**Background**

Rubber plantations can't find enough tappers for the hours before dawn, when latex runs best. We want a tracked robot with a manipulator arm that drives along the rows, finds each trunk and renews the sloping cut with a powered knife. We build small series to order for plantation companies, who maintain the machines themselves in the field.

**Goals**

- 50 machines a year. Parts and labour below 25,000 euros each.
- Cut trunks up to 250 mm thick whose centre stands 650 mm from the machine's centreline, at 0.8 to 1.2 m above the ground.
- Bear 60 N on the knife, and hold the cutting depth where the bark lies up to 10 mm off its scanned place.
- Carry 5 kg at the tool flange.
- Drive at 0.8 m/s or more and climb 20°.
- Roll over roots, yet stand firm under the arm while it cuts.
- Work four hours on a charge, with a battery that can be swapped in the field.

**Constraints**

- At most 800 mm wide, 1.1 m long and 200 kg, for terrace paths and a pick-up's ramps.
- 50 mm clear under the hull on level ground.
- Rain, mud and latex: IP54.
- A stop command brakes all drives at once and cuts drive power within 1 s. It must work from the machine and by radio.
- Tool flange to ISO 9409-1-50-4-M6. Supply 48 V.
- The customers' lidar is 103 mm across and has one central 1/4-20 thread.
- We have a machine shop, a weld shop and an assembly hall. Jobbing suppliers nearby offer foundry work, moulding, sheet metal, forging, extrusion, springs, gears, printing, heat treatment, coating and circuit boards.

## Design

**What the trunk and the ground ask**

The arm must put a knife square on the side of a trunk and still reach round it. The ground must not move the arm while it cuts. These two needs set the layout. I count on a mass of 150 kg, still an estimate, or 184 N on each of eight sprung wheel pairs.

| Choice | Taken | Alternative, and why it loses |
|---|---|---|
| Suspension | Trailing arms, wound against a stop | The same springs unwound give 92 N/mm a side. The stretched arm shifts about 285 N between the tracks, which tilts the hull 0.64° and moves a knife at 1.2 m by 13 mm |
| Carrying the knife | Six-axis arm | A lift column needs 400 mm of stroke, two swings and three wrist turns: also six axes, plus a rail to keep clean |
| Depth | Sprung slide with a foot on the bark | With the arm's position alone, 10 mm of error is twice the 5 mm cut |
| Source of the arm | Own joints in two sizes, and a third to come for the shoulder, round bought motors and reducers | I expect a complete bought arm to take too much of the 25,000 euros |

**Standing firm, then giving way**

Each swing arm has a torsion spring of 11 mm wire, wound to 47 N m against its rebound stop. A standard wheel pair yields only at 47 / (0.170 × cos 37°) = 346 N. A knife that pushes sideways loads it with 184 N of weight, 71 N from the stretched arm and 84 × 1.2 / 0.55 / 4 = 46 N: 301 N, so the hull stays on its stops. A knife that pushes along the machine puts about 93 N on an end pair instead (the wheels stand 81 and 243 mm from the middle), 348 N in all. That is just over the limit, and a heavier machine, or the drives' weight at the rear, would make it worse, so the springs must be wound further, by an amount to be set once the load on each wheel pair is weighed. This also loads the wire more at full bump, where its stress must be worked out again, and the firm stand must still be proved on the ground. Nor can the springs be wound at will: a root under an end pair puts about half a side's weight on it, 4 × 184 / 2 = 368 N, and a limit above that tips the hull before the arm gives way. The first pair is past it already: its wheels stand only 104 mm behind their pivot, so it yields at 47 / 0.104 = 452 N. Its springs must be wound less, to about 37 N m or 37 / 0.104 = 356 N, and set by the same weighing.

Over roots the arms swing 11°. That gives 28 mm at most wheels and 22 mm at the first, whose arm is shorter. Full bump takes 116 N m, so the wire bears 32 × 116,000 / (π × 11³) = 890 MPa, and about 1,080 inside the coil. That calls for SiCr wire, stress-relieved and peened, and its fatigue life at the new settings has yet to be worked out.

**Driving the tracks**

The sprocket moves 11 pitches of 53 mm a turn, an effective radius of 93 mm. At 100 rpm that is 0.97 m/s. A 20° slope with 10% rolling drag takes about 640 N, or 30 N m a side. The bought 750 W gearmotors give 64 N m, and 130 at peak. A keyed 25 mm shaft in two 6005 bearings takes the track's pull, so the gearbox carries little but torque.

**Reach round a trunk**

The links are 408 and 376 mm, and the shoulder stands 628 mm above the ground. The knife lies 309 mm beyond the wrist's axis and 235 mm above the first wrist joint. A cut at 1.2 m therefore needs that joint 336 mm above the shoulder. With the flange turned a quarter round the trunk it stands 692 mm out: √(692² + 336²) = 769 mm, against 784.

The knife's axis lies 154 mm in front of the head's clamp plate, so a trunk of 125 mm radius clears it.

**What each joint must hold**

| Axis | Needed | Reducer, rated / peak |
|---|---|---|
| Base | 84 N × 0.65 m = 55 N m, on level ground | 87 / 204 |
| Shoulder | about 157 N m stretched with 5 kg (estimate, to be tested) | 87 / 204 |
| Elbow | about 50 N m with 5 kg, up to 80 with the knife's push (estimates, to be worked out from weighed parts) | 87 / 204 |
| Wrist 1 | 75 N × 0.235 m = 18, plus about 8 for the head's weight: 26 N m | 10 / 36 |
| Wrist 2 | 75 N × 0.309 m = 23 N m | 10 / 36 |
| Wrist 3 | 75 N × 0.133 m = 10 N m, plus the head's weight | 10 / 36 |

The 75 N is the feed spring with the slide pressed in 12 mm. A wrist motor holds about 0.42 × 100 × 0.65 = 27 N m, and a large one about 90. Crossed rollers in the reducers carry the links; their moment rating must be confirmed with the supplier. The arm's tubes are not the limit: at 204 N m the forearm tube's bored ends, the thinner of the two tubes, see 20 MPa, or about 60 at the edge of the dowel's hole, against a yield strength of some 170.

Each joint brakes with a spring-applied pin in a six-point star. The star sits in a slip clutch, set to 190 N m in the large joints and 34 in the wrists, to keep a pin that drops during motion from shocking the reducer past its peak. That is only 7% and 6% under the peaks, less than friction can vary, so base, elbow and wrists need lighter clutch springs. At the shoulder, though, 190 N m is only a fifth above the 157 of the stretched arm. Friction can vary by more, and with the power off the arm could sink onto someone. The shoulder needs a larger reducer and motor that hold 157 N m without a break, and a clutch that carries the arm even at its lowest friction; the third housing's weight and cost are to be worked out. The model below still lacks this joint, the lighter clutch springs, the swing arm springs' new settings, a knife motor with a brake and no open vents, and a guard for the outside cables, and it can't be released without all five.

**Knife and limiter**

The limiter's foot rides on the bark, 5 mm behind the knife's tip. A ball carriage gives 20 mm of travel. Its spring pushes with 62 N at rest and 84 N at the end, just above the 60 N on the knife.

**Pieces, materials and processes for fifty a year**

| Family | Material and process | What it asks of the shape |
|---|---|---|
| Hull | S235, mostly 3 and 4 mm, laser-cut, bent, welded | Doublers where the running gear bolts on |
| Box frame | S235 tube, angle and flat bar, sawn and welded | Rivet nuts in the 3 mm walls, threads in the bars under the arm |
| Panels, lid | 5052, 2 mm, laser-cut | Flat, on foam gaskets |
| Track and swing arm plates | 6061, 6 mm, laser-cut | Bearing and pin seats machined in one set-up |
| Wheels, rollers | 6061, turned; wheels also milled | One axle fit for all |
| Pins, stays, shafts | C45, turned | The same at both ends where possible |
| Joint housings, elbow | A356, sand-cast, bored | One core each |
| Output flanges | 7075, turned, hard anodised | A sleeve for the lip seal |
| Arm tubes | 6063 drawn tube, bonded | Dowels set the angle |
| Joint caps | PA12, powder-printed | No tooling for 50 to 150 of each size |
| Knife | Stainless 420, hardened and ground | Replaceable, held by a set screw |

A large housing milled from solid would start as a 122 × 133 × 127 mm block of 5.6 kg and end as a thin shell. With 50 to 150 of each size a year, a pattern is worth making and a die isn't.

**Cables, power and stopping**

Power and CAN run through the joints' hollow shafts in a 10 mm bore. Their three leads fill a row 7 mm wide, so the head's 8 mm cable and the code camera's 4 mm one run outside, tied to both links, with slack at the base, shoulder and elbow.

The stop button and the radio stop work one safety relay. At once it makes the controllers brake tracks and arm and switch the knife off, and after 0.5 s it drops the contactor that feeds all three. Fed straight from the isolator, the knife would keep its supply after a stop, so its controller hangs behind the contactor, on a 5 A fuse. Lamp and depth camera share that controller and go dark at a stop too. Switched off, the knife runs down unbraked. Its motor needs a driver with a brake input that the stop works, and must keep its supply until the contactor drops.

**Assembly and field service**

Each running gear is built on its inner plate and bolted to the hull. Track and sprocket slide on together, and the outer wheels follow, so a worn track comes off the same way. Most of the electronics sit on one tray, which goes in before lid and panels. The battery slides out forwards after the nose plate's eight screws, two ear screws and a plug. The arm is joined from the base outward, with radial screws at each port.

**Check against the brief**

- Cost: not costed, so the 25,000 euros aren't shown to hold; parts and labour must be priced before release. Own joints, flat laser-cut plates, sand castings and printed caps serve it; the third joint size adds to it.
- Trunk and height: met for reach (769 of 784 mm). Whether the shoulder's motor stays cool while it holds the arm that far out through a cut is to be worked out for the larger joint, then tested, and so is the clearance between arm and box at 0.8 m.
- 60 N on the knife: to be tested. The feed spring gives 73 N with the slide half pressed, but only 62 at the forward stop, and a spring's tolerance can use up those 2 N, so its least load there must be fixed above 60. The wrist reducers run over their rating, so their life is to be worked out with the supplier and tested too.
- 10 mm of bark error: to be tested. The 20 mm of travel covers it both ways if the slide starts half pressed, but at the far end wrist 1 needs about 28 N m, just over the 27 that its motor holds without a break. It needs a stronger motor, or a sum of its heat over a whole cut that clears this one.
- 5 kg: missed as a lasting load with the arm stretched. The shoulder then needs about 157 N m, over its rated 87 and under its peak of 204; short moves are to be tested. The larger shoulder joint has to cure this.
- Speed: met, 0.97 m/s against 0.8. Slope: met for torque, 30 N m a side against a rated 64; grip and tipping to be tested.
- Roots: to be tested on uneven ground, once the first pair's springs are wound less; as drawn, a root there tips the hull before the arm gives way. Firm stand: missed by 2 N, or more with the drives' weight at the rear, when the knife pushes along the machine; to be tested there too, with the tighter springs.
- Four hours: to be tested. 1,440 Wh allows 360 W on average. Field swap: met, with ten screws and a plug.
- Size: met for the carrier, 700 mm wide and 948 long with the idlers fully forward, against 800 and 1,100; the arm must be folded in, and a pose that keeps within these limits is still to be found in the model. Mass: 150 kg estimated against 200, to be weighed.
- Ground clearance: met, 65 mm under the belly's screw heads against 50. It falls to about 37 mm at full bump.
- IP54: to be tested, once the knife motor, whose four vents lie open, is covered or replaced by a sealed one.
- Stop: met by the wiring for tracks and arm, which are told to brake at once, and for the power, which tracks, arm and knife lose after 0.5 s, of the 1 s allowed. Missed for the knife's braking: it is only switched off and runs down, until its motor has a driver that brakes. Stopping times are to be tested.
- Flange, supply and lidar thread: met, with four M6 on a 50 mm circle round a 31.5 mm recess, a 48 V battery and a central 1/4-20 screw. The lidar bridge's two 4 mm pins also need holes 89 mm apart in the lidar; the buyer has yet to confirm them.

Weak spots that stay open:

- The wrist reducers work above their rating while cutting, though slowly. They are the arm's wearing parts, because the next size doesn't fit the 80 mm housings. If their life proves too short, larger housings must be drawn.
- One stand covers about a quarter of the trunk. A half-round cut needs a second stand, and the buyer must be asked whether that will do.
- The outside cables can snag on branches. They need a guard, which isn't in the model yet.

design.py (build123d, millimetres) builds the pieces and their assembly, and ends with product, the parts list, where each made piece names the folder of its shop programs. Part 1 of 5:

FILE: design.py
"""Tracked rubber-tapping robot: sprung carrier, equipment box, six-axis arm and knife head."""

from collections import defaultdict
from functools import cache
from math import asin, atan2, cos, degrees, hypot, pi, radians, sin, tan
from types import SimpleNamespace as Sizes

from build123d import *


# Threads and standard parts
PITCH = {2.5: 0.45, 3: 0.5, 4: 0.7, 5: 0.8, 6: 1, 8: 1.25, 10: 1.5, 12: 1.5, 16: 1.5, 22: 1.5}
CLEAR = {2.5: 2.9, 3: 3.4, 4: 4.5, 5: 5.5, 6: 6.6, 8: 9, 10: 11}
KEY = {2.5: 2, 3: 2.5, 4: 3, 5: 4, 6: 5, 8: 6, 10: 8}
CAP_HEAD = {2.5: 4.5, 3: 5.5, 4: 7, 5: 8.5, 6: 10, 8: 13, 10: 16}
BUTTON_HEAD = {3: 5.7, 4: 7.6, 5: 9.5, 6: 10.5, 8: 14, 10: 17.5}
SUNK_HEAD = 2.24  # ISO 10642, times the thread
LEAD_IN = 0.5
END_THREAD, STAY_THREAD, SHAFT_THREAD = 15, 20, 18  # depths in the ends of pins
PRESS, PLASTIC_PRESS = 0.08, 0.1  # shaft over hole
SLIP = 0.04  # shaft under hole
SEAT_FIT, AXLE_FIT = 0.02, 0.01  # bearing seats are this much tight: k5 shafts, N7 bores
BOND = 0.05  # glue gap on a diameter
PILOT_PLAY = 0.1  # spigots in the ports of the arm
BEARING_FLOAT = 0.8  # room behind an outer ring that slides in its seat
GROOVE_W, GROOVE_DEPTH = 1.35, 0.75  # times an O-ring's cord: squeezed by 25%, it fills 78%
LIP_SEAL = Sizes(width=5, case=1.5, lip=2.8, grip=0.3)  # the lips are drawn into their track by the grip
BEARINGS = {"6001": (12, 28, 8), "6005": (25, 47, 12), "6810": (50, 65, 7), "6806": (30, 42, 7)}
WELD_NUTS = {5: (9, 4, 7), 6: (10, 5, 8)}  # DIN 929: flats, height, hole in the sheet
RIVET_NUT = Sizes(hole=7, head=10, proud=1, collar=9.5, behind=9.8, neck=5.6, thread=5.8)  # M5, as set

# Hull; corners are (y, z) on the outside of the plating
HULL_W = 360
HULL_SIDE = 4
PLATING = 3
BEND_R = 3
COVER = 2
DECK_Z = 298
FLOOR_Z = 68
BOX_L = 630
BROW, APEX, CHIN = (-BOX_L / 2, DECK_Z), (-376, 250), (-255, FLOOR_Z)
HEEL, TRANSOM, STERN, NAPE = (425, FLOOR_Z), (455, 98), (455, 235), (BOX_L / 2, DECK_Z)
CHIN_SEAM, STERN_SEAM = 1.7, 2  # belly and deck meet at their inner edges, and the weld fills the corner
INSIDE_X = HULL_W / 2 - HULL_SIDE
GLACIS_SCREWS = [(x, 12) for x in (-165, -55, 55, 165)] + [(-162, 62), (162, 62)]  # across, down the facet
NOSE_SCREWS = [(x, s) for x in (-160, 160) for s in (15, 112, 202)] + [(-54, 202), (54, 202)]
HATCH_SCREWS = [(x, s) for x in (-160, 0, 160) for s in (15, 138)]
HATCH_W, HATCH_RIM = 280, 30  # openings behind nose plate and hatch
DECK_OPENING, STRAP_NOTCH = (268, 560), (290, 40)
DECK_BOLT_X = 147
TRAY_BOLTS, FRAME_BOLTS = ([(s * DECK_BOLT_X, y) for s in (-1, 1) for y in ys] for ys in ((-230, 0, 230), (-125, 125)))
DECK_BOLTS = TRAY_BOLTS + FRAME_BOLTS
GASKET, GASKET_FITTED, GASKET_HOLE, GASKET_INSET = 1.5, RIVET_NUT.proud, 10.4, 2  # closed-cell EPDM; nut heads and washers stop the squeeze at a third
DRAIN, DRAIN_AT, BELLY_WASHER = 12, (0, 112), (4.3, 9, 0.8)
DOUBLER = (70, 214, 8)  # takes a running gear's moment into belly and deck
BATTERY, BATTERY_Y, BATTERY_PLAY = (240, 350, 118), -75, 1  # slides straight out through the nose plate's opening
BATTERY_EAR, BATTERY_EAR_Z, BATTERY_HANDLE = (18, 3, 30), 32, (130, 36, 14)
BATTERY_PLUG, BATTERY_PLUG_AT = (36, 30, 16), (60, 95)
BATTERY_RAIL, BATTERY_RAIL_X, BATTERY_STOP = (50, 330, 25), 120, (20, 10, 70)  # the rails are level with the opening's sill
STRAP_W, STRAP_Y, STRAP_PAD, STRAP_PAD_FITTED = 30, 158, (200, 6), 4  # the pack's tail slides under it
DRIVER, DRIVER_Y, DRIVER_SPACER = (130, 150, 50), 200, (4.3, 10, 15)
UNIT_INSET = 10  # fixing threads from the edges of a bought unit

# Box and the frame inside it
LID_Z = 500
TUBE, TUBE_WALL = 20, 3
FRAME_INSET = COVER + RIVET_NUT.proud + TUBE / 2  # the panels bear on the heads of rivet nuts
FRAME_X, FRAME_Y, RAIL_Z = HULL_W / 2 - FRAME_INSET, BOX_L / 2 - FRAME_INSET, LID_Z - FRAME_INSET
SILL, SILL_T = 40, 3
BEARER, BEARER_Y = (40, 15), 100
END_SCREW_X = 68
RAIL_SCREW_Y, SILL_SCREW, POST_SCREW_Z = -120, (128, 318), 402
LID_SCREW_Y = 260
TRAY, TRAY_T = (312, 570), 3
TRAY_Z = DECK_Z + SILL_T + TRAY_T
TRAY_HOLE, TRAY_NOTCH = (90, 245, 40), 16
UNITS = {  # size, place on the tray
    "Arm controller": ((250, 190, 110), (0, -10)),
    "Computer": ((170, 130, 60), (-40, -200)),
    "Head controller": ((70, 70, 40), (95, -188)),
    "Gyroscope": ((50, 50, 25), (95, -255)),
    "Converter 24 V": ((90, 64, 35), (-80, 140)),
    "Converter 12 V": ((90, 64, 35), (-80, 230)),
    "Contactor": ((50, 56, 60), (10, 140)),
    "Safety relay": ((70, 80, 45), (90, 150)),
    "Fuse box": ((50, 70, 40), (10, 230)),
}
PANEL_HOLE, CONTACTS_DEEP = 22.3, 45  # IEC 60947-5-1
STOP_AT, ISOLATOR_AT, CHARGE_AT = (125, 445), (60, 445), (125, 385)  # x, z on the rear panel
FAN, FAN_T, FAN_PITCH, FAN_AT, INLET_AT = 80, 25, 71.5, (-95, 415), (20, 370)
VENT, VENT_PITCH = (56, 4), 8
HOOD, HOOD_WALL, HOOD_FLANGE, HOOD_MAT = (64, 78, 26), 2, 86, 8
ARM_PLATE = (220, 270, 12)
ARM_PLATE_BOLT_X = 90
ARM_BOLT_SEAT, ARM_BOLT_SEAL, ARM_BOLT_RING = (15, 5.5), (8.7, 14, 1), (20, 2)  # a bonded seal under each head, an O-ring round each hole in the lid
LIDAR_D, LIDAR_H, LIDAR_WINDOW = 103, 72, (16, 54)
LIDAR_PIN_X = 44.5
BRIDGE, BRIDGE_T, BRIDGE_SPAN, BRIDGE_SCREW_X = (190, 60, 10), 5, 100, 80
ROUTER, ROUTER_AT, ROUTER_FOOT, ROUTER_FOOT_R = (160, 110, 34), (0, 198), 12, 8
GROMMET_HOLE, GROMMET_LIP, TRAY_GROMMET_BORE = 30, (2, 2.2), 32
GROMMETS = {  # place in the lid; diameter and place of each cable
    "Arm grommet": ((135, -142), [(10, (-5.5, 3)), (8, (6, 0)), (4, (0, -8))]),
    "Lidar grommet": ((0, -205), [(6, (0, 0))]),
    "Router grommet": ((-115, 200), [(3.5, (0, -4)), (3.5, (0, 4))]),
}

# Running gear; places are (y, z), and widths count from the middle of the track
TRACK_X, TRACK_W, BAND, CLEAT = 275, 150, 12, 8
TRACK_LUGS = 39  # their pitch is that of the sprocket's teeth
DRIVE_LUG, GUIDE_LUG, GUIDE_AT = (21, 34, 24, 12), (10, 22, 10, 12), 30  # width, root, tip, height
CLEAT_L, CLEAT_BLOCK, CHEVRON, CHEVRON_AT = 10, (34, 18), (32, 7), 48
PLATE_T = 6
FRAME_GAP, ARM_GAP = 58, 44
WHEEL_IN, WHEEL_W = 37, 34
IDLER_RELIEF = 1.5  # off the back of the rim, which passes over the first pivot's washers
ROAD_D, IDLER_D, ROLLER_D, SPROCKET_D = 100, 130, 75, 174
WHEEL_RIM, WHEEL_WEB, WHEEL_BOSS, SPOKE, SPOKES = 4, 8, 20, 4.5, 5
ROLLER_DISH = (66, 22, 12)
ROAD_Z = CLEAT + BAND + ROAD_D / 2
ARM_L, ARM_DROOP, ARM_BUMP = 170, 37, 11
PIVOT_Y, PIVOT_PITCH = -355, 162
FRONT_PIVOT_BACK = 32  # keeps the first pivot's spring clear of the track's lugs and the idler's hub
PIVOTS = [(PIVOT_Y + k * PIVOT_PITCH + FRONT_PIVOT_BACK * (k == 0), ROAD_Z + ARM_L * sin(radians(ARM_DROOP))) for k in range(4)]
ROAD_WHEELS = [(PIVOT_Y + k * PIVOT_PITCH + ARM_L * cos(radians(ARM_DROOP)), ROAD_Z) for k in range(4)]
IDLER, IDLER_TRAVEL = (-355, 215), (-14, 6)
IDLER_TAIL, IDLER_NECK_R, IDLER_PLAY = (40, 18), 10, 0.3  # the hub slides between the plates, which keep it square
TENSION_ROD, TENSION_THREAD = 160, 15  # M10
TENSION_NUT = Sizes(d=22, head=18, sleeve=14, tommy=4, holes=8, rows=(3.5, 8.5), lock=14.5)
TENSION_SPRING = Sizes(wire=2.5, outer=20, coils=7, free=56, fitted=34)  # 230 N, and 85 N with 24 mm of track taken up
TOP_ROLLERS = [(y, 252) for y in (-110, 92, 305)]
SPROCKET = (387, 140)
STAYS = [(-205, IDLER[1]), (245, 232), (267, 200)]
LOW_ROLLER = (-294, 121)
HUB_D, HUB_END, HUB_BORE, EAR = 38, 34, 24, 23
ROLLER_EAR = 21  # the guide lugs pass 4.5 above it
HUB_L = FRAME_GAP + 2 * PLATE_T
HUB_NOSE, SLEEVE_L, WHEEL_RECESS = 6, 7, 36  # the hub's nose holds a lip seal, and reaches into the wheel's back
AXLE_D, AXLE_SHOULDER, AXLE_SEAT = 12, 16, 22
PIN_D, PIN_JOURNAL, PIN_TENON, TENON_L = 33, 16, 12, 5.5
PIVOT_BUSH, TUBE_BUSH = (16, 18, 7, 24, 1), (12, 14, 3, 20, 1)  # bore, outside, length, flange, its thickness
PIVOT_WASHER, PIN_SINK = (9, 28, 2.5), 10  # countersunk, so that the idler's rim passes over the first pivot's screws
ARM_HEAD, ARM_STAY_D, ARM_SLOT = 19, 12, (85, 135, 8)
ARM_HOLE_D, ARM_HOLES = 5, [(31, -5), (31, 5), (42, 0)]
STAY_D, STAY_TENON, STANDOFF_D = 25, 16, 32
STANDOFF_L = TRACK_X - FRAME_GAP / 2 - PLATE_T - HULL_W / 2
PEG, PEG_D, PEG_TENON, PEG_PLAY = (46, 24), 14, 10, 0.3  # from the pivot
LOBE = 7  # of the arm, round the slot that the peg stops it by
WIRE, COIL_R, COIL_PITCH, COIL_TURNS, SPRING_LEGS, SPRING_PRELOAD = 11, 24, 11.8, 2, (48, 64), 7.5
WEAR_WASHER = (16.3, 52, 1)  # keeps the coil off the arm's plates
PLATE_TOP, PLATE_BOTTOM, PLATE_TAIL = 250, 187, [(212, 187), (232, 156), (296, 198)]
PLATE_WINDOWS = [
    [(-300, 206), (-236, 206), (-236, 226), (-300, 226)],
    [(-178, 206), (-132, 206), (-150, 226), (-186, 226)],
    [(-62, 208), (14, 208), (-6, 230), (-72, 230)],
    [(44, 203), (84, 203), (54, 228)],
    [(150, 206), (222, 206), (198, 232), (140, 232)],
]
INNER_WINDOWS = [PLATE_WINDOWS[0], PLATE_WINDOWS[3], [(-72, 208), (-16, 208), (-16, 230), (-72, 230)]]

# Final drive
SPROCKET_GAP, SPROCKET_TEETH, SPROCKET_ROOT, SPROCKET_TOOTH = 25, 11, 149, (15, 8, 85)  # tooth: root, tip, radius
SPROCKET_BORE, RIM_PCD = 122, 141
SPROCKET_HUB, SPROCKET_SPIGOT, SPROCKET_PCD, SPROCKET_BOLTS = 68, 38, 53, 6
SPROCKET_W = SPROCKET_GAP + 2 * PLATE_T
SHAFT_D, SHAFT_COLLAR = 25, 30
SHAFT_JOURNAL = SHAFT_D + AXLE_FIT
SHAFT_WASHER = (8.4, 30, 5)  # bridges the sprocket's bore
SHAFT_IN, SHAFT_OUT = 110, TRACK_X + SPROCKET_W / 2 - 1
KEY_W, KEY_H, KEY_DEPTH, KEYWAY, KEY_L, KEY_XS = 8, 7, 4, 15.8, 32, (140, TRACK_X)  # DIN 6885
CIRCLIP = (23.9, 1.3, 1.2)  # DIN 471: groove, its width, ring
CARTRIDGE_D, CARTRIDGE_FLANGE, CARTRIDGE_T, CARTRIDGE_PILOT, CARTRIDGE_PCD, CARTRIDGE_END = 64, 110, 10, 70, 90, 247
DRIVE_BEARING_XS = (182, 226)
SEAL_W, SEAL_RAMP = 7, (27.6, 2.8)  # DIN 3760 lead-in of the collar: small end, length; the lips run beyond it
GEARBOX, TRACK_MOTOR, GEARBOX_SLEEVE = 100, (80, 200), 40

# Arm. A joint lies about z with its output toward -z and its side port toward +x
FOOT_D, FOOT_RIM, FOOT_CONE, FOOT_PCD, FOOT_PLUG_Z, FOOT_PLUG_X = 150, 8, 20, 132, 21, 53
SHOULDER_H, UPPER_ARM, FOREARM, ELBOW_OFFSET, FLANGE_REACH = 116, 408, 376, 121.5, 94
BASE_TURN, ELBOW_TURN, WRIST_LEAN, HEAD_LEAN = -65, 96, 7, 13
JOINT_RANGE = 175
RATIO = 100
LARGE = Sizes(
    name="Large", d=122, neck=112, blend=3, front=60, rear=60, port=72, ring=8.5, pocket=112, waist=102, seat=-41.5,
    spigot=100, spigot_l=12, port_n=8, port_m=4, port_screw=12, cup=72, track=104, seal=118,
    gear=Sizes(size=25, od=115, flange=9, pcd=102, n=12, m=4, body=90, depth=27.5, out=21, length=55.5, bore=29, shaft=35, out_d=76, out_pcd=57, in_d=42, in_pcd=35.5),
    motor=Sizes(od=85, stack=13, z=0, ends=5.5, gap=63, bore=51, rim=2),
    bearing="6810", shaft_bore=43, shaft_n=6, star=84, post_r=48, cap=120, cap_top=87, cap_edge=7, cap_screw=25,
    bus_plug=Sizes(tube_x=-42, port_x=29, back=7, room=23, pitch=3, entry=3.7, pegs=[(1.7, 3)]), motor_plug=Sizes(x=19, back=8.5, pitch=3.5, entry=2.6),
    clutch=60, stack_pins=22, phase_lead=2, brake_lead=(-36.8, 17), rated=87, peak=204, speed=150)
SMALL = Sizes(
    name="Small", d=80, neck=74, blend=2, front=45, rear=40, port=50.5, ring=7, pocket=72, waist=62, seat=-29.5,
    spigot=64, spigot_l=11, port_n=6, port_m=3, port_screw=10, cup=42, track=64, seal=76,
    gear=Sizes(size=14, od=74, flange=7, pcd=64, n=8, m=3, body=54, depth=26, out=19, length=52.5, bore=14, shaft=18, out_d=45, out_pcd=34, in_d=27, in_pcd=20.5),
    motor=Sizes(od=50, stack=14, z=1, ends=3.5, gap=38, bore=30, rim=1.6),
    bearing="6806", shaft_bore=26.6, shaft_n=3, star=54, post_r=31, cap=80, cap_top=67, cap_edge=8, cap_screw=8,
    bus_plug=Sizes(tube_x=-28, port_x=18, back=5.5, room=13.5, pitch=4, entry=1.3, pegs=[]), motor_plug=Sizes(x=18, back=5.5, pitch=4, entry=1),
    clutch=37, stack_pins=16, phase_lead=1.4, brake_lead=(-14.2, 20.5), rated=10, peak=36, speed=180)
BEARING_Z, BULKHEAD_Z, CORE_R = 20, 30, 2.5
ROTOR_OVERHANG, ROTOR_COLLAR = 2, 1.5  # the collar stands between the rotor and the bearing, which go on from opposite ends
STAR_Z, STAR_T, STAR_POINTS, STAR_TOOTH = 31.5, 2, 6, 4.5
# Slip clutch: a wave spring of 140 N (wrists 40 N) pinches the star between keyed bronze washers. It slips at 1.9 N m (0.34),
# which is 190 N m (34) at the joint: over the load that it holds, and under the reducer's peak
WASHER_T, WASHER_TAB, CLUTCH_PLAY = 1, 4, 0.3
WAVE_SPRING = Sizes(strip=0.4, waves=4, fitted=1.2, pressed=0.1)
SNAP_RING = Sizes(t=1, deep=0.5, proud=2, play=0.1, gap=2)
CLUTCH_Z = STAR_Z - 2 * WASHER_T - WAVE_SPRING.fitted
WASHER_ZS, SNAP_RING_ZS = (CLUTCH_Z, STAR_Z - WASHER_T, STAR_Z + STAR_T), (CLUTCH_Z - SNAP_RING.t, STAR_Z + STAR_T + WASHER_T)
GUARD = Sizes(gap=0.8, wall=1.5, side=1.1, height=8, spigot=2, ledge=2, play=0.2)
CODE_T, CODE_W, READ_GAP, READ_HEAD = 2, 3.5, 0.5, (5, 6, 2)
OUTPUT_HEAD = 10  # from the axis; the mean of two opposed heads is free of the ring's run-out
CODE_Z = SNAP_RING_ZS[1] + SNAP_RING.t
BOARD_T, POSTS, POST_FLATS, POST_THREAD = 1.6, (10, 11, 7), 5.5, 6
STACK = Sizes(pitch=2.54, socket=8.5, pin=0.64, pin_l=6, inset=8)  # two-row header and socket between the boards, 11 high when mated
DRIVE_BOARD_Z = BULKHEAD_Z + POSTS[0]
LOGIC_BOARD_Z = DRIVE_BOARD_Z + BOARD_T + POSTS[1]
TUBE_CODE_Z = LOGIC_BOARD_Z + BOARD_T + READ_HEAD[2] + READ_GAP
POST_TOP = LOGIC_BOARD_Z + BOARD_T + POSTS[2]
CABLE_TUBE, CABLE_TUBE_WALL, BOARD_BORE = 12, 1, 14
TUBE_CODE_D, TUBE_CODE_HUB, TUBE_CODE_SLIDE = 25, (14, 1.5), 1  # the ring slides on the tube, and is bonded while it lies on a feeler across both heads
CABLE_SLOT, CABLE_SLOT_Z, CABLE_LEAD_IN = 12, 16, 1
BRAKE_PIN, BRAKE_D, BRAKE_H, BRAKE_STROKE, BRAKE_SCREWS, BRAKE_FLANGE = 3, 15, 20, 2.5, [(5.7, -9), (5.7, 9)], 6.5
BRAKE_NOSE, BRAKE_COIL_Z, BRAKE_PLUNGER = 11, 8.5, (7, 9, 16)  # plunger: diameter, and the z of its ends
# The 12 V coil gets 48 V for 50 ms (32 W), and pulls 4 N at full stroke against its spring of 1.2 N, while the motor eases the star off the pin;
# a quarter of the voltage (2 W) then holds it on its pole with as much
BRAKE_OHMS, BRAKE_PULL = 72, 4
FLANGE_FLOOR, SHAFT_FLOOR, SHAFT_PILOT = 7, 4, 4
TRACK_WALL, SHIELD_GAP = 4, 0.3  # the lip seal runs on a sleeve of the output flange, behind the seal ring
CAP_WALL, CAP_SPIGOT, CAP_BOSS, CAP_RIB, CAP_WASHER = 2.3, 7, 7.4, 7, (3.2, 7, 0.5)
CAP_RIM, CAP_PLAY, CAP_LAND, CAP_LEAD_IN = 1.5, 0.5, 1.2, (1.2, 30)  # lead-in: depth, degrees
CAP_CORD, CAP_GAP = 2, 1.2  # the O-ring seals radially, so its squeeze is the same wherever posts and boards stop the cap within the gap
PORT_CORD, PORT_GAP = 1.5, 1.2  # squeezed by 20%
UPPER_TUBE, UPPER_WALL, COLLAR_L, COLLAR_END, COLLAR_SEAT, COLLAR_SCREW_Z = 86, 4, 27, 98, 5, 21.5
FORE_TUBE, FORE_WALL, FITTING_RING, FITTING_L, FITTING_BORE = 76, 3, 4, 32, 50
UPPER_SEAT, FORE_SEAT, CLOCK_PIN, FITTING_PIN_Z = 85, 71, 4, 18  # the tubes' ends are turned, and a dowel clocks each
ELBOW_PORT = 95
ELBOW_DROP = ELBOW_OFFSET - LARGE.front - LARGE.ring
ELBOW_ROWS = [((56, -12.5), (-56, -12.5), 9), ((58, -14.5), (-48, -44), 8), ((63, -15.5), (-22, -73), 6), ((71, -16), (26, -89), 6), ((82, -16), (82, -90), 8)]  # inside, outside (x, z), wall
TOOL_FACE, TOOL_RECESS, TOOL_PCD, TOOL_DOWEL, TOOL_THREAD = 63, 31.5, 50, 6, 11  # ISO 9409-1-50-4-M6
TOOL_FLOOR = 17
TOOL_L = FLANGE_REACH - SMALL.front - SMALL.ring
TIE_Z, TIE_X, TIE = 150, 112, (4.8, 1.3)  # cable ties: from shoulder and elbow, and their strap
HEAD_CABLES = [(8, 0), (4, -8)]  # diameter, and degrees round the tube under a tie

# Knife head: x along the first bar, y up, z out of the flange
ADAPTER, CLAMP_T, CLAMP_HOLE = (76, 68, 10), 6, 5
DOWEL_SLOT = (TOOL_DOWEL + 1, TOOL_DOWEL + SLIP)  # radial: the spigot centres the adapter, and the dowel only clocks it
BAR, BAR_SLOT, BAR_BORE = 45, (8, 4, 16, 11), 8  # slot: mouth, lip, width, depth
BAR_TAIL, KNEE_X, KNEE_TURN, KNEE_GAP, OUTER_BAR = 30, -120, 45, 2, 150
BAR_Z = ADAPTER[2] + BAR / 2
KNEE_T, KNEE_W, KNEE_LEG, KNEE_SCREWS = 6, 40, 62, (28, 50)
CHEEK_BOLTS = (95, 130)  # along the outer bar
CHEEK = [(-180, 60), (-262, 142), (-262, 240), (-118, 240), (-118, 190), (-176, 162), (-176, 120), (-148, 92)]  # x, z
TOP_CHEEK_T, LOW_CHEEK_T = 12, 6
CHEEK_Y = BAR / 2 + TOP_CHEEK_T
KNIFE_Z = 215  # the knife stands square on a trunk of 300 that clears the clamp plate
KNIFE_Y, LIMITER_Y, GUIDE_Y = 133, 163, 83
HEAD_POST, HEAD_POST_AT, HEAD_POST_PITCH = (26, 12), (-208, 234), 14
LAMP, LAMP_AT = (30, 40, 36), (-240, 218)
DEPTH_CAMERA, DEPTH_CAMERA_AT = (62, 40, 27), (-188, 202)
DEPTH_HOOD, DEPTH_PANEL = (10, 33, 25), (36, 15)
JUNCTION = Sizes(at=(-241, 168), side=38, height=24, room=28, floor=2, screws=30, thread=7.5, ring=(31, 1.5))
HEAD_GLAND, CAMERA_GLAND = Sizes(m=16, flats=18, height=21, cable=8), Sizes(m=12, flats=14, height=19, cable=4)  # EN 62444
PORT_THREAD, PORT_DEPTH = 6, 11
KNIFE_PLUG, KNIFE_PLUG_THREAD, KNIFE_SOCKET = (26, 24), (16, 8), Sizes(m=16, flats=19, height=5)
SLIDE_X, SLIDE_TRAVEL, SPRING_ROOM = -162, 20, 15
CARRIAGE, CARRIAGE_CAP, CARRIAGE_SEAL, CARRIAGE_HOLES, GUIDE_RAIL, RAIL_SCREWS = (61.4, 34, 28), 11, 5, 26, 15, 60
RAIL_L = CARRIAGE[0] + SLIDE_TRAVEL + SPRING_ROOM
RAIL_X = SLIDE_X - (SLIDE_TRAVEL + SPRING_ROOM) / 2
STOP_BLOCK, STOP_SCREWS = (10, 30, 58), 18
STOP_XS = [RAIL_X + s * (RAIL_L + STOP_BLOCK[0]) / 2 for s in (-1, 1)]
SADDLE, UPRIGHT, UPRIGHT_TOP, UPRIGHT_NOSE = (40, 40, 8), 10, 172, 12
SADDLE_Y = CHEEK_Y + CARRIAGE[2]
UPRIGHT_HOLE_D, UPRIGHT_HOLES = 6, [(-9, 104), (9, 104)]
GUIDE_ROD, GUIDE_ARBOR = 10, 17.5
# 62 N at rest and 84 N at the end of the stroke: the limiter stays on the bark with 60 N on the knife
FEED_SPRING = Sizes(wire=1.8, outer=22, coils=12, free=118, fitted=SLIDE_X - UPRIGHT / 2 - RAIL_X + RAIL_L / 2)
KNIFE_MOTOR = Sizes(d=36, length=60, gearbox=32, waist=(30, 8), tail=(16, 5), boss=22, boss_h=2.5, pcd=28, shaft=8, flat=7, reach=20, vent=(12, 4, 2), vent_at=49)
CHUCK_D, CHUCK_L, CHUCK_X, CHUCK_SCREWS = 18, 32, 6, (9, 25)  # from the motor's face
KNIFE_SHANK, KNIFE_D, KNIFE_BORE, KNIFE_L, KNIFE_HEAD, KNIFE_GOUGE, KNIFE_BEVEL, KNIFE_FLAT = 6, 10, 9, 58, 18, 14, 30, 0.6
BACK_X, FLUTE_X = 0.7, 2.9  # back and flute lie off the axis: side edges of 26 degrees with 7 of relief, which sweep 10.7
LIMITER_D, LIMITER_FOOT, LIMITER_L, CUT_DEPTH = 8, 14, 82, 5
CAMERA, CAMERA_BRACKET = (26, 52, 22), (62, 14, 66, 32)  # width, bottom, top, shelf

UP = (Align.CENTER, Align.CENTER, Align.MIN)
DOWN = (Align.CENTER, Align.CENTER, Align.MAX)


def polar(r, angle, about=(0, 0)):
    return about[0] + r * cos(radians(angle)), about[1] + r * sin(radians(angle))


def circle_of(d, n, start=0):
    return [polar(d / 2, start + 360 * k / n) for k in range(n)]


def corners(w, h):
    return [(x * w / 2, y * h / 2) for x, y in ((-1, -1), (1, -1), (1, 1), (-1, 1))]


def shifted(points, by):
    return [(x + by[0], y + by[1]) for x, y in points]


def span(a, b):
    return hypot(b[0] - a[0], b[1] - a[1])


def heading(a, b):
    return degrees(atan2(b[1] - a[1], b[0] - a[0]))


def toward(a, b, distance):
    return polar(distance, heading(a, b), a)


def spot(origin, way=(0, 0, 1), x_way=None):
    """A place whose z points along way."""
    return Location(Plane(origin, x_dir=x_way, z_dir=way))


def spots(frame, points, z=0, turn=Rot(0, 0, 0)):
    return [frame * Pos(x, y, z) * turn for x, y in points]


def radial(d, z, n, start):
    """Places round a cylinder, each looking outward."""
    return [Rot(0, 0, start + 360 * k / n) * Pos(d / 2, 0, z) * Rot(0, 90, 0) for k in range(n)]


FLIP = Rot(180, 0, 0)


def chamfered(points):
    """A corner (r, z, c) is broken by c."""
    out = []
    for k, p in enumerate(points):
        out += [toward(p, points[k - 1], p[2]), toward(p, points[(k + 1) % len(points)], p[2])] if len(p) > 2 else [p]
    return out


def profile(*points):
    """The section (r, z) of a round piece, to revolve about z."""
    with BuildSketch(Plane.XZ) as section:
        Polygon(*chamfered(points), align=None)
    return section.sketch


def both_ends(outside, inside):
    """The section of a piece that is the same at both ends; each list runs from the middle to the end."""
    half = [*outside, *inside[::-1]]
    return profile(*half, *[(p[0], -p[1], *p[2:]) for p in half[::-1]])


def bore(d, depth):
    Cylinder(d / 2, depth, align=DOWN, mode=Mode.SUBTRACT)


def lead_in(d, size=LEAD_IN, slope=45):
    """Chamfers the mouth of a bore, size deep."""
    Cone(d / 2, d / 2 + size * tan(radians(slope)), size, align=DOWN, mode=Mode.SUBTRACT)


def tap_drill(m):
    return round(m - PITCH[m], 1) if m != 2.5 else 2.05


def tapped(m, depth):
    """A blind thread, with its tap drill two pitches deeper."""
    bore(m, depth)
    bore(tap_drill(m), depth + 2 * PITCH[m])


def countersunk(m, depth, sunk=0.0):
    """A clearance hole whose ISO 10642 head lies sunk below the face."""
    top = SUNK_HEAD * m / 2 + sunk
    Cone(1, top, top - 1, rotation=(0, 0, 90), align=DOWN, mode=Mode.SUBTRACT)
    bore(CLEAR[m], depth)


def thread(m, a, b, male=False, pitch=None):
    return {"male": male, "d": m, "pitch": pitch or PITCH[m], "from": list(a), "to": list(b)}


def threads(m, points, z0, z1):
    return [thread(m, (*p, z0), (*p, z1)) for p in points]


# Standard parts


def make_screw(standard, m, length):
    key = KEY[m] if standard == "ISO4762" else KEY[m] * 0.8
    with BuildPart() as screw:
        tip = [(0, -length), (m / 2, -length, 0.1 * m)]
        if standard == "ISO4762":
            top = m
            revolve(profile(*tip, (m / 2, 0), (CAP_HEAD[m] / 2, 0), (CAP_HEAD[m] / 2, top, 0.08 * m), (0, top)), Axis.Z)
        elif standard == "ISO7380":
            top, r = 0.55 * m, BUTTON_HEAD[m] / 2
            with BuildSketch(Plane.XZ):
                with BuildLine():
                    Polyline((0.38 * m, top), (0, top), (0, -length), (0.4 * m, -length), (m / 2, 0.1 * m - length), (m / 2, 0), (r, 0), (r, 0.08 * m))
                    RadiusArc((r, 0.08 * m), (0.38 * m, top), -1.2 * r)
                make_face()
            revolve(axis=Axis.Z)
        elif standard == "ISO10642":
            top = 0
            revolve(profile(*tip, (m / 2, (1 - SUNK_HEAD) * m / 2), (SUNK_HEAD * m / 2, 0), (0, 0)), Axis.Z)
        else:
            top, key = 0, m / 2
            revolve(profile(*tip, (m / 2, 0), (0, 0)), Axis.Z)
        with BuildSketch(Plane.XY.offset(top)):
            RegularPolygon(key / 2, 6, major_radius=False)
        extrude(amount=-0.4 * m, mode=Mode.SUBTRACT)
    return screw.part


def make_nut(m, flats, height):
    with BuildPart() as nut:
        with BuildSketch():
            RegularPolygon(flats / 2, 6, major_radius=False)
            Circle(m / 2, mode=Mode.SUBTRACT)
        extrude(amount=height)
    return nut.part


def make_lock_nut(m, flats, metal, height):
    """ISO 10511, with its nylon ring on top."""
    nut = make_nut(m, flats, metal)
    with BuildPart() as lock_nut:
        add(nut)
        revolve(profile((m / 2, metal), (0.47 * flats, metal), (0.4 * flats, height), (m / 2, height)), Axis.Z)
    return lock_nut.part


def make_weld_nut(m):
    """Stands on the sheet, with its pilot in the hole."""
    flats, height, hole = WELD_NUTS[m]
    nut = make_nut(m, flats, height)
    with BuildPart() as weld_nut:
        add(nut)
        Cylinder(hole / 2 - 0.1, 0.6, align=DOWN)
        Hole(m / 2)
    return weld_nut.part


def make_rivet_nut():
    """Its head lies on z = 0, and its neck is folded to a collar behind the wall."""
    n, wall = RIVET_NUT, TUBE_WALL
    with BuildPart() as nut:
        revolve(profile((n.neck / 2, n.proud), (n.head / 2, n.proud), (n.head / 2, 0), (n.hole / 2, 0), (n.hole / 2, -wall), (n.collar / 2, -wall), (n.collar / 2, n.thread - n.behind, 0.4),
                        (n.hole / 2, n.thread - n.behind), (n.hole / 2, -n.behind, 0.4), (2.5, -n.behind), (2.5, n.thread - n.behind), (n.neck / 2, n.thread - n.behind)), Axis.Z)
    return nut.part


def make_ring(inner, outer, height):
    """Washers, seals and the like, standing on z = 0."""
    with BuildPart() as ring:
        Cylinder(outer / 2, height, align=UP)
        Hole(inner / 2)
    return ring.part


def make_dowel(d, length):
    with BuildPart() as pin:
        Cylinder(d / 2, length, align=UP)
        chamfer(pin.edges().filter_by(GeomType.CIRCLE), 0.1 * d)
    return pin.part


def make_bearing_ring(code, outer, floating=False):
    """Where the outer ring floats, the balls that locate it are a band on the inner ring"""
    d, big, width = BEARINGS[code]
    play = 0.1 if outer else 0
    r, back = (d + 0.32 * (big - d)) / 2 + play, (big if outer else d) / 2
    crest, low, high = r + (big - d) / 8, width / 4 - play, 3 * width / 4 + play
    band = [(r, low), (crest, low), (crest, high), (r, high)] if floating else []
    with BuildPart() as ring:
        revolve(profile((back, 0), (r, 0), *band, (r, width), (back, width)), Axis.Z)
    return ring.part


def make_o_ring(d, cord):
    with BuildPart() as ring:
        Torus((d + cord) / 2, cord / 2)
    return ring.part


def make_face_groove(d, cord):
    """The room of an O-ring, below z = 0."""
    return Pos(0, 0, -GROOVE_DEPTH * cord) * make_ring(d, d + 2 * GROOVE_W * cord, GROOVE_DEPTH * cord)


def make_lip_seal(d, outer):
    """Its weather side, with the dust lip, is z = 0; the room between the lips is packed with grease."""
    s, r, back = LIP_SEAL, d / 2, outer / 2 - LIP_SEAL.case
    with BuildPart() as seal:
        revolve(profile((r, 0), (outer / 2, 0), (outer / 2, s.width, LEAD_IN), (back, s.width), (back, s.case), (r + 2, s.case), (r + 1, s.lip + 1),
                        (r - s.grip, s.lip), (r + 1, s.case - s.grip), (r - s.grip, s.grip)), Axis.Z)
    return seal.part


def make_gland(g):
    """Its hexagon seals on z = 0, and its cap nut clamps the cable."""
    with BuildPart() as gland:
        revolve(profile((0, -PORT_THREAD), (g.m / 2, -PORT_THREAD, LEAD_IN), (g.m / 2, g.height, 2), (0, g.height)), Axis.Z)
        for z, height in ((0, 3), (g.height - 12, 9)):
            with BuildSketch(Plane.XY.offset(z)):
                RegularPolygon(g.flats / 2, 6, major_radius=False)
            extrude(amount=height)
        Hole(g.cable / 2)
    return gland.part


def make_bush(d, outer, length, flange, t):
    with BuildPart() as bush:
        revolve(profile((d / 2, t - length), (outer / 2, t - length, 0.3), (outer / 2, 0), (flange / 2, 0), (flange / 2, t - 0.1), (d / 2, t - 0.1)), Axis.Z)
    return bush.part


def make_circlip():
    with BuildPart() as clip:
        Cylinder(CIRCLIP[0] / 2 + 3, CIRCLIP[2], align=UP)
        Hole(CIRCLIP[0] / 2)
        with Locations((CIRCLIP[0] / 2, 0)):
            Box(10, 3, 5, mode=Mode.SUBTRACT)
    return clip.part


def make_snap_ring(d):
    """For a shaft of that diameter."""
    ring = make_ring(d - 2 * SNAP_RING.deep, d + 2 * SNAP_RING.proud, SNAP_RING.t)
    with BuildPart() as snap:
        add(ring)
        with Locations((0, d / 2)):
            Box(SNAP_RING.gap, d / 2, d, mode=Mode.SUBTRACT)
    return snap.part


def make_wave_spring(inner, outer):
    """At its fitted height, with the crests drawn a little into the washers."""
    w, steps = WAVE_SPRING, 8
    rise = (w.fitted - w.strip) / 2 + w.pressed
    with BuildPart() as wave:
        for k in range(steps + 1):
            with BuildSketch(Plane.XZ.rotated((0, 0, 360 * k / steps / w.waves))):
                with Locations(((inner + outer) / 4, w.fitted / 2 + rise * sin(2 * pi * k / steps))):
                    Rectangle((outer - inner) / 2, w.strip)
        loft(ruled=True)
    with BuildPart() as spring:
        with PolarLocations(0, w.waves):
            add(wave.part)
    return spring.part


def make_key():
    with BuildPart() as key:
        with BuildSketch():
            SlotOverall(KEY_L, KEY_W)
        extrude(amount=KEY_H)
    return key.part


def make_post(height):
    """M3 hexagon standoff, its stud toward -z."""
    with BuildPart() as post:
        with BuildSketch():
            RegularPolygon(POST_FLATS / 2, 6, major_radius=False, rotation=30)
        extrude(amount=height)
        Cylinder(1.5, POST_THREAD, align=DOWN)
        with Locations((0, 0, height)):
            bore(3, POST_THREAD)
    return post.part


def make_grommet(hole, sheet, ways):
    rim, lip = hole / 2 + GROMMET_LIP[0], GROMMET_LIP[1]
    with BuildPart() as grommet:
        revolve(profile((0, -sheet - lip), (rim, -sheet - lip, 1), (rim, -sheet), (hole / 2, -sheet), (hole / 2, 0), (rim, 0), (rim, lip, 1), (0, lip)), Axis.Z)
        for d, p in ways:
            with Locations(p):
                Hole(d / 2)
    return grommet.part


def unit_holes(size):
    """Four fixing threads under a large unit, two under a small one."""
    points = corners(size[0] - 2 * UNIT_INSET, size[1] - 2 * UNIT_INSET)
    return points if size[0] > 100 else points[::2]


def make_unit(size, fins=False):
    """A cased electrical unit, standing on its fixing threads."""
    with BuildPart() as unit:
        Box(*size, align=UP)
        fillet(unit.edges().filter_by(Axis.Z), 3)
        if fins:
            with Locations((0, 0, size[2])):
                with GridLocations(10, 1, int(size[0] / 10) - 3, 1):
                    Box(5, size[1], 6, align=DOWN, mode=Mode.SUBTRACT)
        with Locations(*spots(Pos(), unit_holes(size), 0, FLIP)):
            bore(4, 10)
    return unit.part


# Hull and box


def facet(a, b):
    """The outside of the plating from corner a to corner b: x across, y from a, z outward."""
    return spot((0, *a), (0, *polar(1, heading(a, b) - 90)), (-1, 0, 0))


def bent(line, t, r):
    """The section of a bent sheet; line is its outside, and the metal lies to the left."""
    ways = [heading(a, b) for a, b in zip(line, line[1:])]
    turns = [0, *((b - a + 180) % 360 - 180 for a, b in zip(ways, ways[1:])), 0]
    inner = [polar(t / cos(radians(turn / 2)), way + turn / 2 + 90, p) for p, way, turn in zip(line, [ways[0], *ways], turns)]
    with BuildSketch(Plane.YZ) as section:
        Polygon(*line, *inner[::-1], align=None)
        for p, q, turn in list(zip(line, inner, turns))[1:-1]:
            for corner, radius in ((p, r + t * (turn > 0)), (q, r + t * (turn < 0))):
                fillet(section.vertices().sort_by_distance(corner)[0], radius)
    return section.sketch


BELLY_LINE = [toward(CHIN, HEEL, CHIN_SEAM), HEEL, TRANSOM, toward(STERN, TRANSOM, STERN_SEAM)]
DECK_LINE = [toward(STERN, NAPE, STERN_SEAM), NAPE, BROW, APEX, toward(CHIN, APEX, CHIN_SEAM)]
COVERS = {"Glacis plate": (BROW, APEX, GLACIS_SCREWS), "Nose plate": (APEX, CHIN, NOSE_SCREWS), "Rear hatch": (STERN, NAPE, HATCH_SCREWS)}
DOUBLERS = {"Front doubler": STAYS[:1], "Rear doubler": STAYS[1:]}
DRIVER_SCREWS = shifted(unit_holes(DRIVER), (0, DRIVER_Y))


def make_hull_side():
    with BuildPart() as side:
        with BuildSketch() as outline:
            Polygon(CHIN, HEEL, TRANSOM, STERN, NAPE, BROW, APEX, align=None)
            fillet(outline.vertices(), BEND_R + PLATING)
            with Locations(*STAYS):
                Circle(CLEAR[10] / 2, mode=Mode.SUBTRACT)
            with Locations(SPROCKET):
                Circle(CARTRIDGE_PILOT / 2 + 0.2, mode=Mode.SUBTRACT)
            with Locations(*shifted(circle_of(CARTRIDGE_PCD, 4, 45), SPROCKET)):
                Circle(CLEAR[8] / 2, mode=Mode.SUBTRACT)
        extrude(amount=HULL_SIDE / 2, both=True)
    return side.part


def make_doubler(name):
    stays = DOUBLERS[name]
    with BuildPart() as doubler:
        with BuildSketch():
            with Locations(((stays[0][0] + stays[-1][0]) / 2, (FLOOR_Z + DECK_Z) / 2)):
                RectangleRounded(*DOUBLER[:2], 4)
            with Locations(*stays):
                Circle(CLEAR[10] / 2, mode=Mode.SUBTRACT)
        extrude(amount=DOUBLER[2] / 2, both=True)
    return doubler.part


def make_belly():
    with BuildPart() as belly:
        extrude(bent(BELLY_LINE, PLATING, BEND_R), amount=INSIDE_X, both=True)
        with Locations(*spots(Pos(), DRIVER_SCREWS, FLOOR_Z + PLATING)):
            bore(CLEAR[4], PLATING)
        with Locations((*DRAIN_AT, FLOOR_Z + PLATING)):
            bore(DRAIN, PLATING)
    return belly.part


def make_deck_frame():
    with BuildPart() as deck:
        extrude(bent(DECK_LINE, PLATING, BEND_R), amount=INSIDE_X, both=True)
        with BuildSketch(Plane.XY.offset(DECK_Z)):
            RectangleRounded(*DECK_OPENING, 12)
            with Locations((0, BATTERY_Y + STRAP_Y)):  # lets the strap and its driver in
                RectangleRounded(*STRAP_NOTCH, 5)
            with Locations(*DECK_BOLTS):
                Circle(WELD_NUTS[6][2] / 2)
        extrude(amount=-PLATING, mode=Mode.SUBTRACT)
        for a, b, screws in COVERS.values():
            with BuildSketch(Plane(facet(a, b))):
                with Locations(*screws):
                    Circle(WELD_NUTS[5][2] / 2)
                if span(a, b) > 4 * HATCH_RIM:
                    with Locations((0, span(a, b) / 2)):
                        RectangleRounded(HATCH_W, span(a, b) - 2 * HATCH_RIM, 12)
            extrude(amount=-PLATING, mode=Mode.SUBTRACT)
    return deck.part


def make_hull_cover(name):
    a, b, screws = COVERS[name]
    with BuildPart() as cover:
        with BuildSketch():
            with Locations((0, span(a, b) / 2)):
                RectangleRounded(HULL_W, span(a, b) - 2, 2)
            with Locations(*screws):
                Circle(CLEAR[5] / 2, mode=Mode.SUBTRACT)
        extrude(amount=COVER)
    return cover.part


def make_gasket(outside, inside, screws):
    """outside and inside are (width, low edge, high edge)."""
    with BuildPart() as gasket:
        with BuildSketch():
            for (width, low, high), radius, mode in ((outside, 2, Mode.ADD), (inside, 4, Mode.SUBTRACT)):
                with Locations((0, (low + high) / 2)):
                    RectangleRounded(width, high - low, radius, mode=mode)
            with Locations(*screws):
                Circle(GASKET_HOLE / 2, mode=Mode.SUBTRACT)
        extrude(amount=GASKET)
    return gasket.part


def make_cover_gasket(name):
    a, b, screws = COVERS[name]
    return make_gasket((HULL_W - 2 * GASKET_INSET, GASKET_INSET, span(a, b) - GASKET_INSET), (HATCH_W, HATCH_RIM, span(a, b) - HATCH_RIM), screws)


BATTERY_SCREW_X = (BATTERY[0] + BATTERY_STOP[0]) / 2 + BATTERY_PLAY
BATTERY_SCREWS = [spot((s * BATTERY_SCREW_X, -BATTERY[1] / 2, BATTERY_EAR_Z), (0, -1, 0)) for s in (-1, 1)]


def make_battery():
    """A rack pack: ears, handle and plug are on its front."""
    front, ahead, behind = -BATTERY[1] / 2, (Align.CENTER, Align.MAX, Align.CENTER), (Align.CENTER, Align.MIN, Align.CENTER)
    width, reach, bar = BATTERY_HANDLE
    with BuildPart() as pack:
        Box(*BATTERY, align=UP)
        fillet(pack.edges().filter_by(lambda e: e.center().Y > front + 1), 5)
        with Locations((0, front, BATTERY_EAR_Z)):
            Box(BATTERY[0] + 2 * BATTERY_EAR[0], *BATTERY_EAR[1:], align=behind)
        with Locations(*BATTERY_SCREWS):
            bore(CLEAR[6], BATTERY_EAR[1])
        with Locations((0, front, BATTERY[2] / 2)):
            Box(width, reach, bar, align=ahead)
            Box(width - 16, reach - 8, bar, align=ahead, mode=Mode.SUBTRACT)
        with Locations((BATTERY_PLUG_AT[0], front, BATTERY_PLUG_AT[1])):
            Box(*BATTERY_PLUG, align=ahead)
    return pack.part


STRAP_SCREW_X = BATTERY[0] / 2 + BATTERY_PLAY + 12.5
RAIL_Y = (BATTERY[1] - BATTERY_RAIL[1]) / 2  # rails and pack end together
RAIL_NUT = Pos(STRAP_SCREW_X - BATTERY_RAIL_X, STRAP_Y - RAIL_Y, BATTERY_RAIL[2] / 2)
RAIL_NUT_HOLES = [RAIL_NUT, Pos(0, 2 * (RAIL_Y - STRAP_Y), 0) * RAIL_NUT]  # one at each end, so that a rail fits either side
STOP_THREAD = spot((0, -BATTERY_STOP[1] / 2, BATTERY_RAIL[2] + BATTERY_EAR_Z), (0, -1, 0))
STRAP_FOOT = STRAP_SCREW_X + 8.5
STRAP_SIDE, STRAP_TOP = BATTERY[0] / 2 + BATTERY_PLAY + COVER, BATTERY[2] - RIVET_NUT.proud + STRAP_PAD_FITTED + COVER
STRAP_LINE = [(STRAP_FOOT, COVER), (STRAP_SIDE, COVER), (STRAP_SIDE, STRAP_TOP), (-STRAP_SIDE, STRAP_TOP), (-STRAP_SIDE, COVER), (-STRAP_FOOT, COVER)]


def make_battery_strap():
    """Lies along y over the pack, its feet on z = 0."""
    with BuildPart() as strap:
        extrude(bent(STRAP_LINE, COVER, COVER), amount=STRAP_W / 2, both=True)
        with Locations((0, -STRAP_SCREW_X, COVER), (0, STRAP_SCREW_X, COVER)):
            bore(CLEAR[5], COVER)
    return strap.part


def make_strap_pad():
    """Drawn free; the strap squeezes it by a third."""
    with BuildPart() as pad:
        Box(STRAP_W, *STRAP_PAD, align=DOWN)
    return pad.part


def make_battery_rail():
    width, length, height = BATTERY_RAIL
    with BuildPart() as rail:
        extrude(tube_section(Plane.XZ, width, height), amount=length / 2, both=True)
        with Locations(*RAIL_NUT_HOLES):
            bore(RIVET_NUT.hole, TUBE_WALL)
    return rail.part


def make_battery_stop():
    with BuildPart() as stop:
        Box(*BATTERY_STOP, align=UP)
        with Locations(STOP_THREAD):
            bore(6, BATTERY_STOP[1])
    return stop.part


def tube_section(plane, width=TUBE, height=TUBE):
    with BuildSketch(plane) as section:
        RectangleRounded(width, height, TUBE_WALL + 0.5)
        RectangleRounded(width - 2 * TUBE_WALL, height - 2 * TUBE_WALL, 0.5, mode=Mode.SUBTRACT)
    return section.sketch


LONG_RAIL_L, CROSS_RAIL_L, POST_L, SILL_L = 2 * FRAME_Y + TUBE, 2 * FRAME_X - TUBE, RAIL_Z - TUBE / 2 - DECK_Z, 2 * FRAME_Y - TUBE
LONG_RAIL_NUTS = [spot((TUBE / 2, RAIL_SCREW_Y, 0), (1, 0, 0)), *(Pos(0, s * LID_SCREW_Y, TUBE / 2) for s in (-1, 1))]
CROSS_RAIL_NUTS = [*(spot((s * END_SCREW_X, -TUBE / 2, 0), (0, -1, 0)) for s in (-1, 1)), *(Pos(s * BRIDGE_SCREW_X, 0, TUBE / 2) for s in (-1, 1))]
POST_NUTS = [spot((TUBE / 2, 0, POST_SCREW_Z - DECK_Z - POST_L / 2), (1, 0, 0))]


def make_frame_tube(plane, length, nuts):
    with BuildPart() as tube:
        extrude(tube_section(plane), amount=length / 2, both=True)
        with Locations(*nuts):
            bore(RIVET_NUT.hole, TUBE_WALL)
    return tube.part


def make_long_rail():
    return make_frame_tube(Plane.XZ, LONG_RAIL_L, LONG_RAIL_NUTS)


def make_cross_rail():
    return make_frame_tube(Plane.YZ, CROSS_RAIL_L, CROSS_RAIL_NUTS)


def make_corner_post():
    return make_frame_tube(Plane.XY, POST_L, POST_NUTS)


SILL_BOLTS = [Pos(FRAME_X + TUBE / 2 - x, y, SILL_T) for x, y in DECK_BOLTS if x > 0]
SILL_NUT = spot((0, -SILL_SCREW[0], SILL_SCREW[1] - DECK_Z), (-1, 0, 0))


def make_sill():
    with BuildPart() as sill:
        with BuildSketch(Plane.XZ):
            Polygon((0, 0), (SILL, 0), (SILL, SILL_T), (SILL_T, SILL_T), (SILL_T, SILL), (0, SILL), align=None)
        extrude(amount=SILL_L / 2, both=True)
        with Locations(*SILL_BOLTS):
            bore(CLEAR[6], SILL_T)
        with Locations(SILL_NUT):
            bore(RIVET_NUT.hole, SILL_T)
    return sill.part


def make_arm_bearer():
    with BuildPart() as bearer:
        Box(CROSS_RAIL_L, *BEARER)
        with GridLocations(2 * ARM_PLATE_BOLT_X, 1, 2, 1):
            Hole(4)
    return bearer.part

PANEL_H, PANEL_Z = LID_Z - COVER - DECK_Z, (LID_Z - COVER + DECK_Z) / 2
END_SCREWS = [(s * END_SCREW_X, z) for s in (-1, 1) for z in (DECK_Z + TUBE / 2, RAIL_Z)]
SIDE_SCREWS = [(RAIL_SCREW_Y, RAIL_Z), SILL_SCREW, (-FRAME_Y, POST_SCREW_Z), (FRAME_Y, POST_SCREW_Z)]
LID_SCREWS = corners(2 * FRAME_X, 2 * LID_SCREW_Y)
BRIDGE_SCREWS = [(-BRIDGE_SCREW_X, 0), (BRIDGE_SCREW_X, 0)]
ARM_PLATE_BOLTS = corners(2 * ARM_PLATE_BOLT_X, 2 * BEARER_Y)
ROUTER_BASE = (ROUTER[0] - 30, ROUTER[1] - 30)


def make_panel(width, screws, rear=False):
    """An upright panel, drawn flat at its height."""
    with BuildPart() as panel:
        with BuildSketch():
            with Locations((0, PANEL_Z)):
                Rectangle(width, PANEL_H)
            with Locations(*screws):
                Circle(CLEAR[5] / 2, mode=Mode.SUBTRACT)
            if rear:
                with Locations(STOP_AT, ISOLATOR_AT, CHARGE_AT):
                    Circle(PANEL_HOLE / 2, mode=Mode.SUBTRACT)
                with Locations(*(p for at in (FAN_AT, INLET_AT) for p in shifted(corners(FAN_PITCH, FAN_PITCH), at))):
                    Circle(CLEAR[4] / 2, mode=Mode.SUBTRACT)
                with Locations(FAN_AT, INLET_AT):
                    with GridLocations(1, VENT_PITCH, 1, 8):
                        SlotOverall(*VENT, mode=Mode.SUBTRACT)
        extrude(amount=COVER)
    return panel.part


def make_front_panel():
    return make_panel(HULL_W, END_SCREWS)


def make_rear_panel():
    return make_panel(HULL_W, END_SCREWS, rear=True)


def make_side_panel():
    return make_panel(BOX_L - 2 * COVER, SIDE_SCREWS)


def make_panel_gasket(half, foot, screws):
    """Lies on the frame's tubes, whose middles are half from the panel's."""
    return make_gasket((2 * half + TUBE - 2 * GASKET_INSET, DECK_Z + LEAD_IN, RAIL_Z + TUBE / 2 - GASKET_INSET), (2 * half - TUBE, DECK_Z + foot, RAIL_Z - TUBE / 2), screws)


def make_end_gasket():
    return make_panel_gasket(FRAME_X, TUBE, END_SCREWS)


def make_side_gasket():
    return make_panel_gasket(FRAME_Y, SILL - TUBE / 2, SIDE_SCREWS)


def make_lid_gasket():
    outside, inside = ((2 * (FRAME_X + out), -FRAME_Y - out, FRAME_Y + out) for out in (TUBE / 2 - GASKET_INSET, GASKET_INSET - TUBE / 2))
    return make_gasket(outside, inside, LID_SCREWS + shifted(BRIDGE_SCREWS, (0, -FRAME_Y)))


def make_vent_hood():
    """Open only downward, with a filter mat over the slots."""
    width, height, depth = HOOD
    with BuildPart() as hood:
        with BuildSketch():
            RectangleRounded(HOOD_FLANGE, HOOD_FLANGE, 5)
            with Locations(*corners(FAN_PITCH, FAN_PITCH)):
                Circle(CLEAR[4] / 2, mode=Mode.SUBTRACT)
        extrude(amount=HOOD_WALL)
        Box(*HOOD, align=UP)
        fillet(hood.edges().filter_by(Axis.X).group_by(Axis.Z)[-1].sort_by(Axis.Y)[-1], 2 * HOOD_WALL)
        with Locations((0, -HOOD_WALL, HOOD_MAT)):
            Box(width - 2 * HOOD_WALL, height, depth - HOOD_MAT - HOOD_WALL, align=UP, mode=Mode.SUBTRACT)
        Box(width - 2 * HOOD_WALL, height - 2 * HOOD_WALL, HOOD_MAT, align=UP, mode=Mode.SUBTRACT)  # room of the mat
    return hood.part


def make_lid():
    with BuildPart() as lid:
        with BuildSketch():
            RectangleRounded(HULL_W + 2, BOX_L + 2, 2)
            for d, points in ((CLEAR[5], LID_SCREWS + shifted(BRIDGE_SCREWS, (0, -FRAME_Y))), (CLEAR[8], ARM_PLATE_BOLTS), (GROMMET_HOLE, [at for at, _ in GROMMETS.values()]), (CLEAR[4], shifted(unit_holes(ROUTER_BASE), ROUTER_AT))):
                with Locations(*points):
                    Circle(d / 2, mode=Mode.SUBTRACT)
        extrude(amount=COVER)
    return lid.part


def make_tray():
    with BuildPart() as tray:
        with BuildSketch():
            RectangleRounded(*TRAY, 6)
            with Locations(*TRAY_BOLTS):
                Circle(CLEAR[6] / 2, mode=Mode.SUBTRACT)
            with Locations(*corners(TRAY[0], 2 * FRAME_BOLTS[-1][1])):  # the frame stays bolted down when the tray is drawn
                SlotCenterToCenter(TRAY[0] - 2 * DECK_BOLT_X, TRAY_NOTCH, mode=Mode.SUBTRACT)
            with Locations(*(p for size, at in UNITS.values() for p in shifted(unit_holes(size), at))):
                Circle(CLEAR[4] / 2, mode=Mode.SUBTRACT)
            with Locations(TRAY_HOLE[:2]):
                Circle(TRAY_HOLE[2] / 2, mode=Mode.SUBTRACT)
        extrude(amount=TRAY_T)
    return tray.part


FOOT_BOLTS = circle_of(FOOT_PCD, 4, 45)
FOOT_DOWELS = circle_of(FOOT_PCD, 2, 90)


def make_arm_plate(machined=True):
    groove = make_face_groove(*ARM_BOLT_RING)
    with BuildPart() as plate:
        with BuildSketch():
            RectangleRounded(*ARM_PLATE[:2], 10)
        extrude(amount=ARM_PLATE[2])
        if machined:
            with Locations(*spots(Pos(), ARM_PLATE_BOLTS, ARM_PLATE[2])):
                bore(CLEAR[8], ARM_PLATE[2])
                bore(*ARM_BOLT_SEAT)
            with Locations(*spots(Pos(), ARM_PLATE_BOLTS, 0, FLIP)):
                add(groove, mode=Mode.SUBTRACT)
            for d, points in ((8, FOOT_BOLTS), (6, FOOT_DOWELS)):
                with Locations(*points):
                    Hole(d / 2)
    return plate.part


def make_lidar_bridge():
    length, width, top = BRIDGE
    with BuildPart() as bridge:
        Box(length, width, BRIDGE_T, align=UP)
        Box(BRIDGE_SPAN + 4 * BRIDGE_T, width, top, align=UP)
        Box(BRIDGE_SPAN, width, top - BRIDGE_T, align=UP, mode=Mode.SUBTRACT)
        with Locations(*BRIDGE_SCREWS):
            Hole(CLEAR[5] / 2)
        Hole(CLEAR[6] / 2)  # 1/4-20 tripod screw
        with GridLocations(2 * LIDAR_PIN_X, 1, 2, 1):
            Hole(2)
    return bridge.part


def make_lidar_base():
    with BuildPart() as base:
        Cylinder(LIDAR_D / 2, LIDAR_WINDOW[0], align=UP)
        with Locations(FLIP):
            bore(6.35, 9)
            with GridLocations(2 * LIDAR_PIN_X, 1, 2, 1):
                bore(4.1, 6)
    return base.part


def make_lidar_window():
    with BuildPart() as window:
        Cylinder(LIDAR_D / 2 - 1, LIDAR_WINDOW[1] - LIDAR_WINDOW[0], align=UP)
    return window.part


def make_lidar_cap():
    with BuildPart() as cap:
        Cylinder(LIDAR_D / 2, LIDAR_H - LIDAR_WINDOW[1], align=UP)
        fillet(cap.edges().sort_by(Axis.Z)[-1], 4)
    return cap.part


def make_tripod_screw():
    with BuildPart() as screw:
        revolve(profile((0, -12.7), (6.35 / 2, -12.7, 0.6), (6.35 / 2, 0), (5.5, 0), (5.5, 3.3, 1.5), (0, 3.3)), Axis.Z)
    return screw.part


def make_router():
    with BuildPart() as router:
        with BuildSketch(Plane.XY.offset(ROUTER_FOOT)):
            RectangleRounded(*ROUTER[:2], 10)
        extrude(amount=ROUTER[2] - ROUTER_FOOT)
        fillet(router.edges().group_by(Axis.Z)[-1], 4)
        with BuildSketch():
            RectangleRounded(*ROUTER_BASE, ROUTER_FOOT_R)
        extrude(amount=ROUTER_FOOT)
        with Locations(*spots(Pos(), unit_holes(ROUTER_BASE), 0, FLIP)):
            bore(4, 10)
    return router.part


def make_router_gasket():
    """Lies under the whole foot, round each screw's hole in the lid"""
    with BuildPart() as gasket:
        with BuildSketch():
            RectangleRounded(*ROUTER_BASE, ROUTER_FOOT_R)
            with Locations(*unit_holes(ROUTER_BASE)):
                Circle(GASKET_HOLE / 2, mode=Mode.SUBTRACT)
        extrude(amount=GASKET)
    return gasket.part


def make_fan():
    with BuildPart() as fan:
        with BuildSketch():
            RectangleRounded(FAN, FAN, 4)
            Circle(FAN / 2 - 2, mode=Mode.SUBTRACT)
            Circle(FAN / 5)
            with PolarLocations(FAN / 3, 7):
                Rectangle(FAN / 3 - 1, 2)
            with Locations(*corners(FAN_PITCH, FAN_PITCH)):
                Circle(2, mode=Mode.SUBTRACT)
        extrude(amount=FAN_T)
    return fan.part


def make_panel_device(head, height):
    """The front of a 22 mm button, switch or socket; the panel's face is z = 0."""
    with BuildPart() as device:
        revolve(profile((0, -16), (11, -16), (11, 0), (15, 0), (15, height / 2), (head / 2, height / 2 + 1), (head / 2, height, 4), (0, height)), Axis.Z)
    return device.part
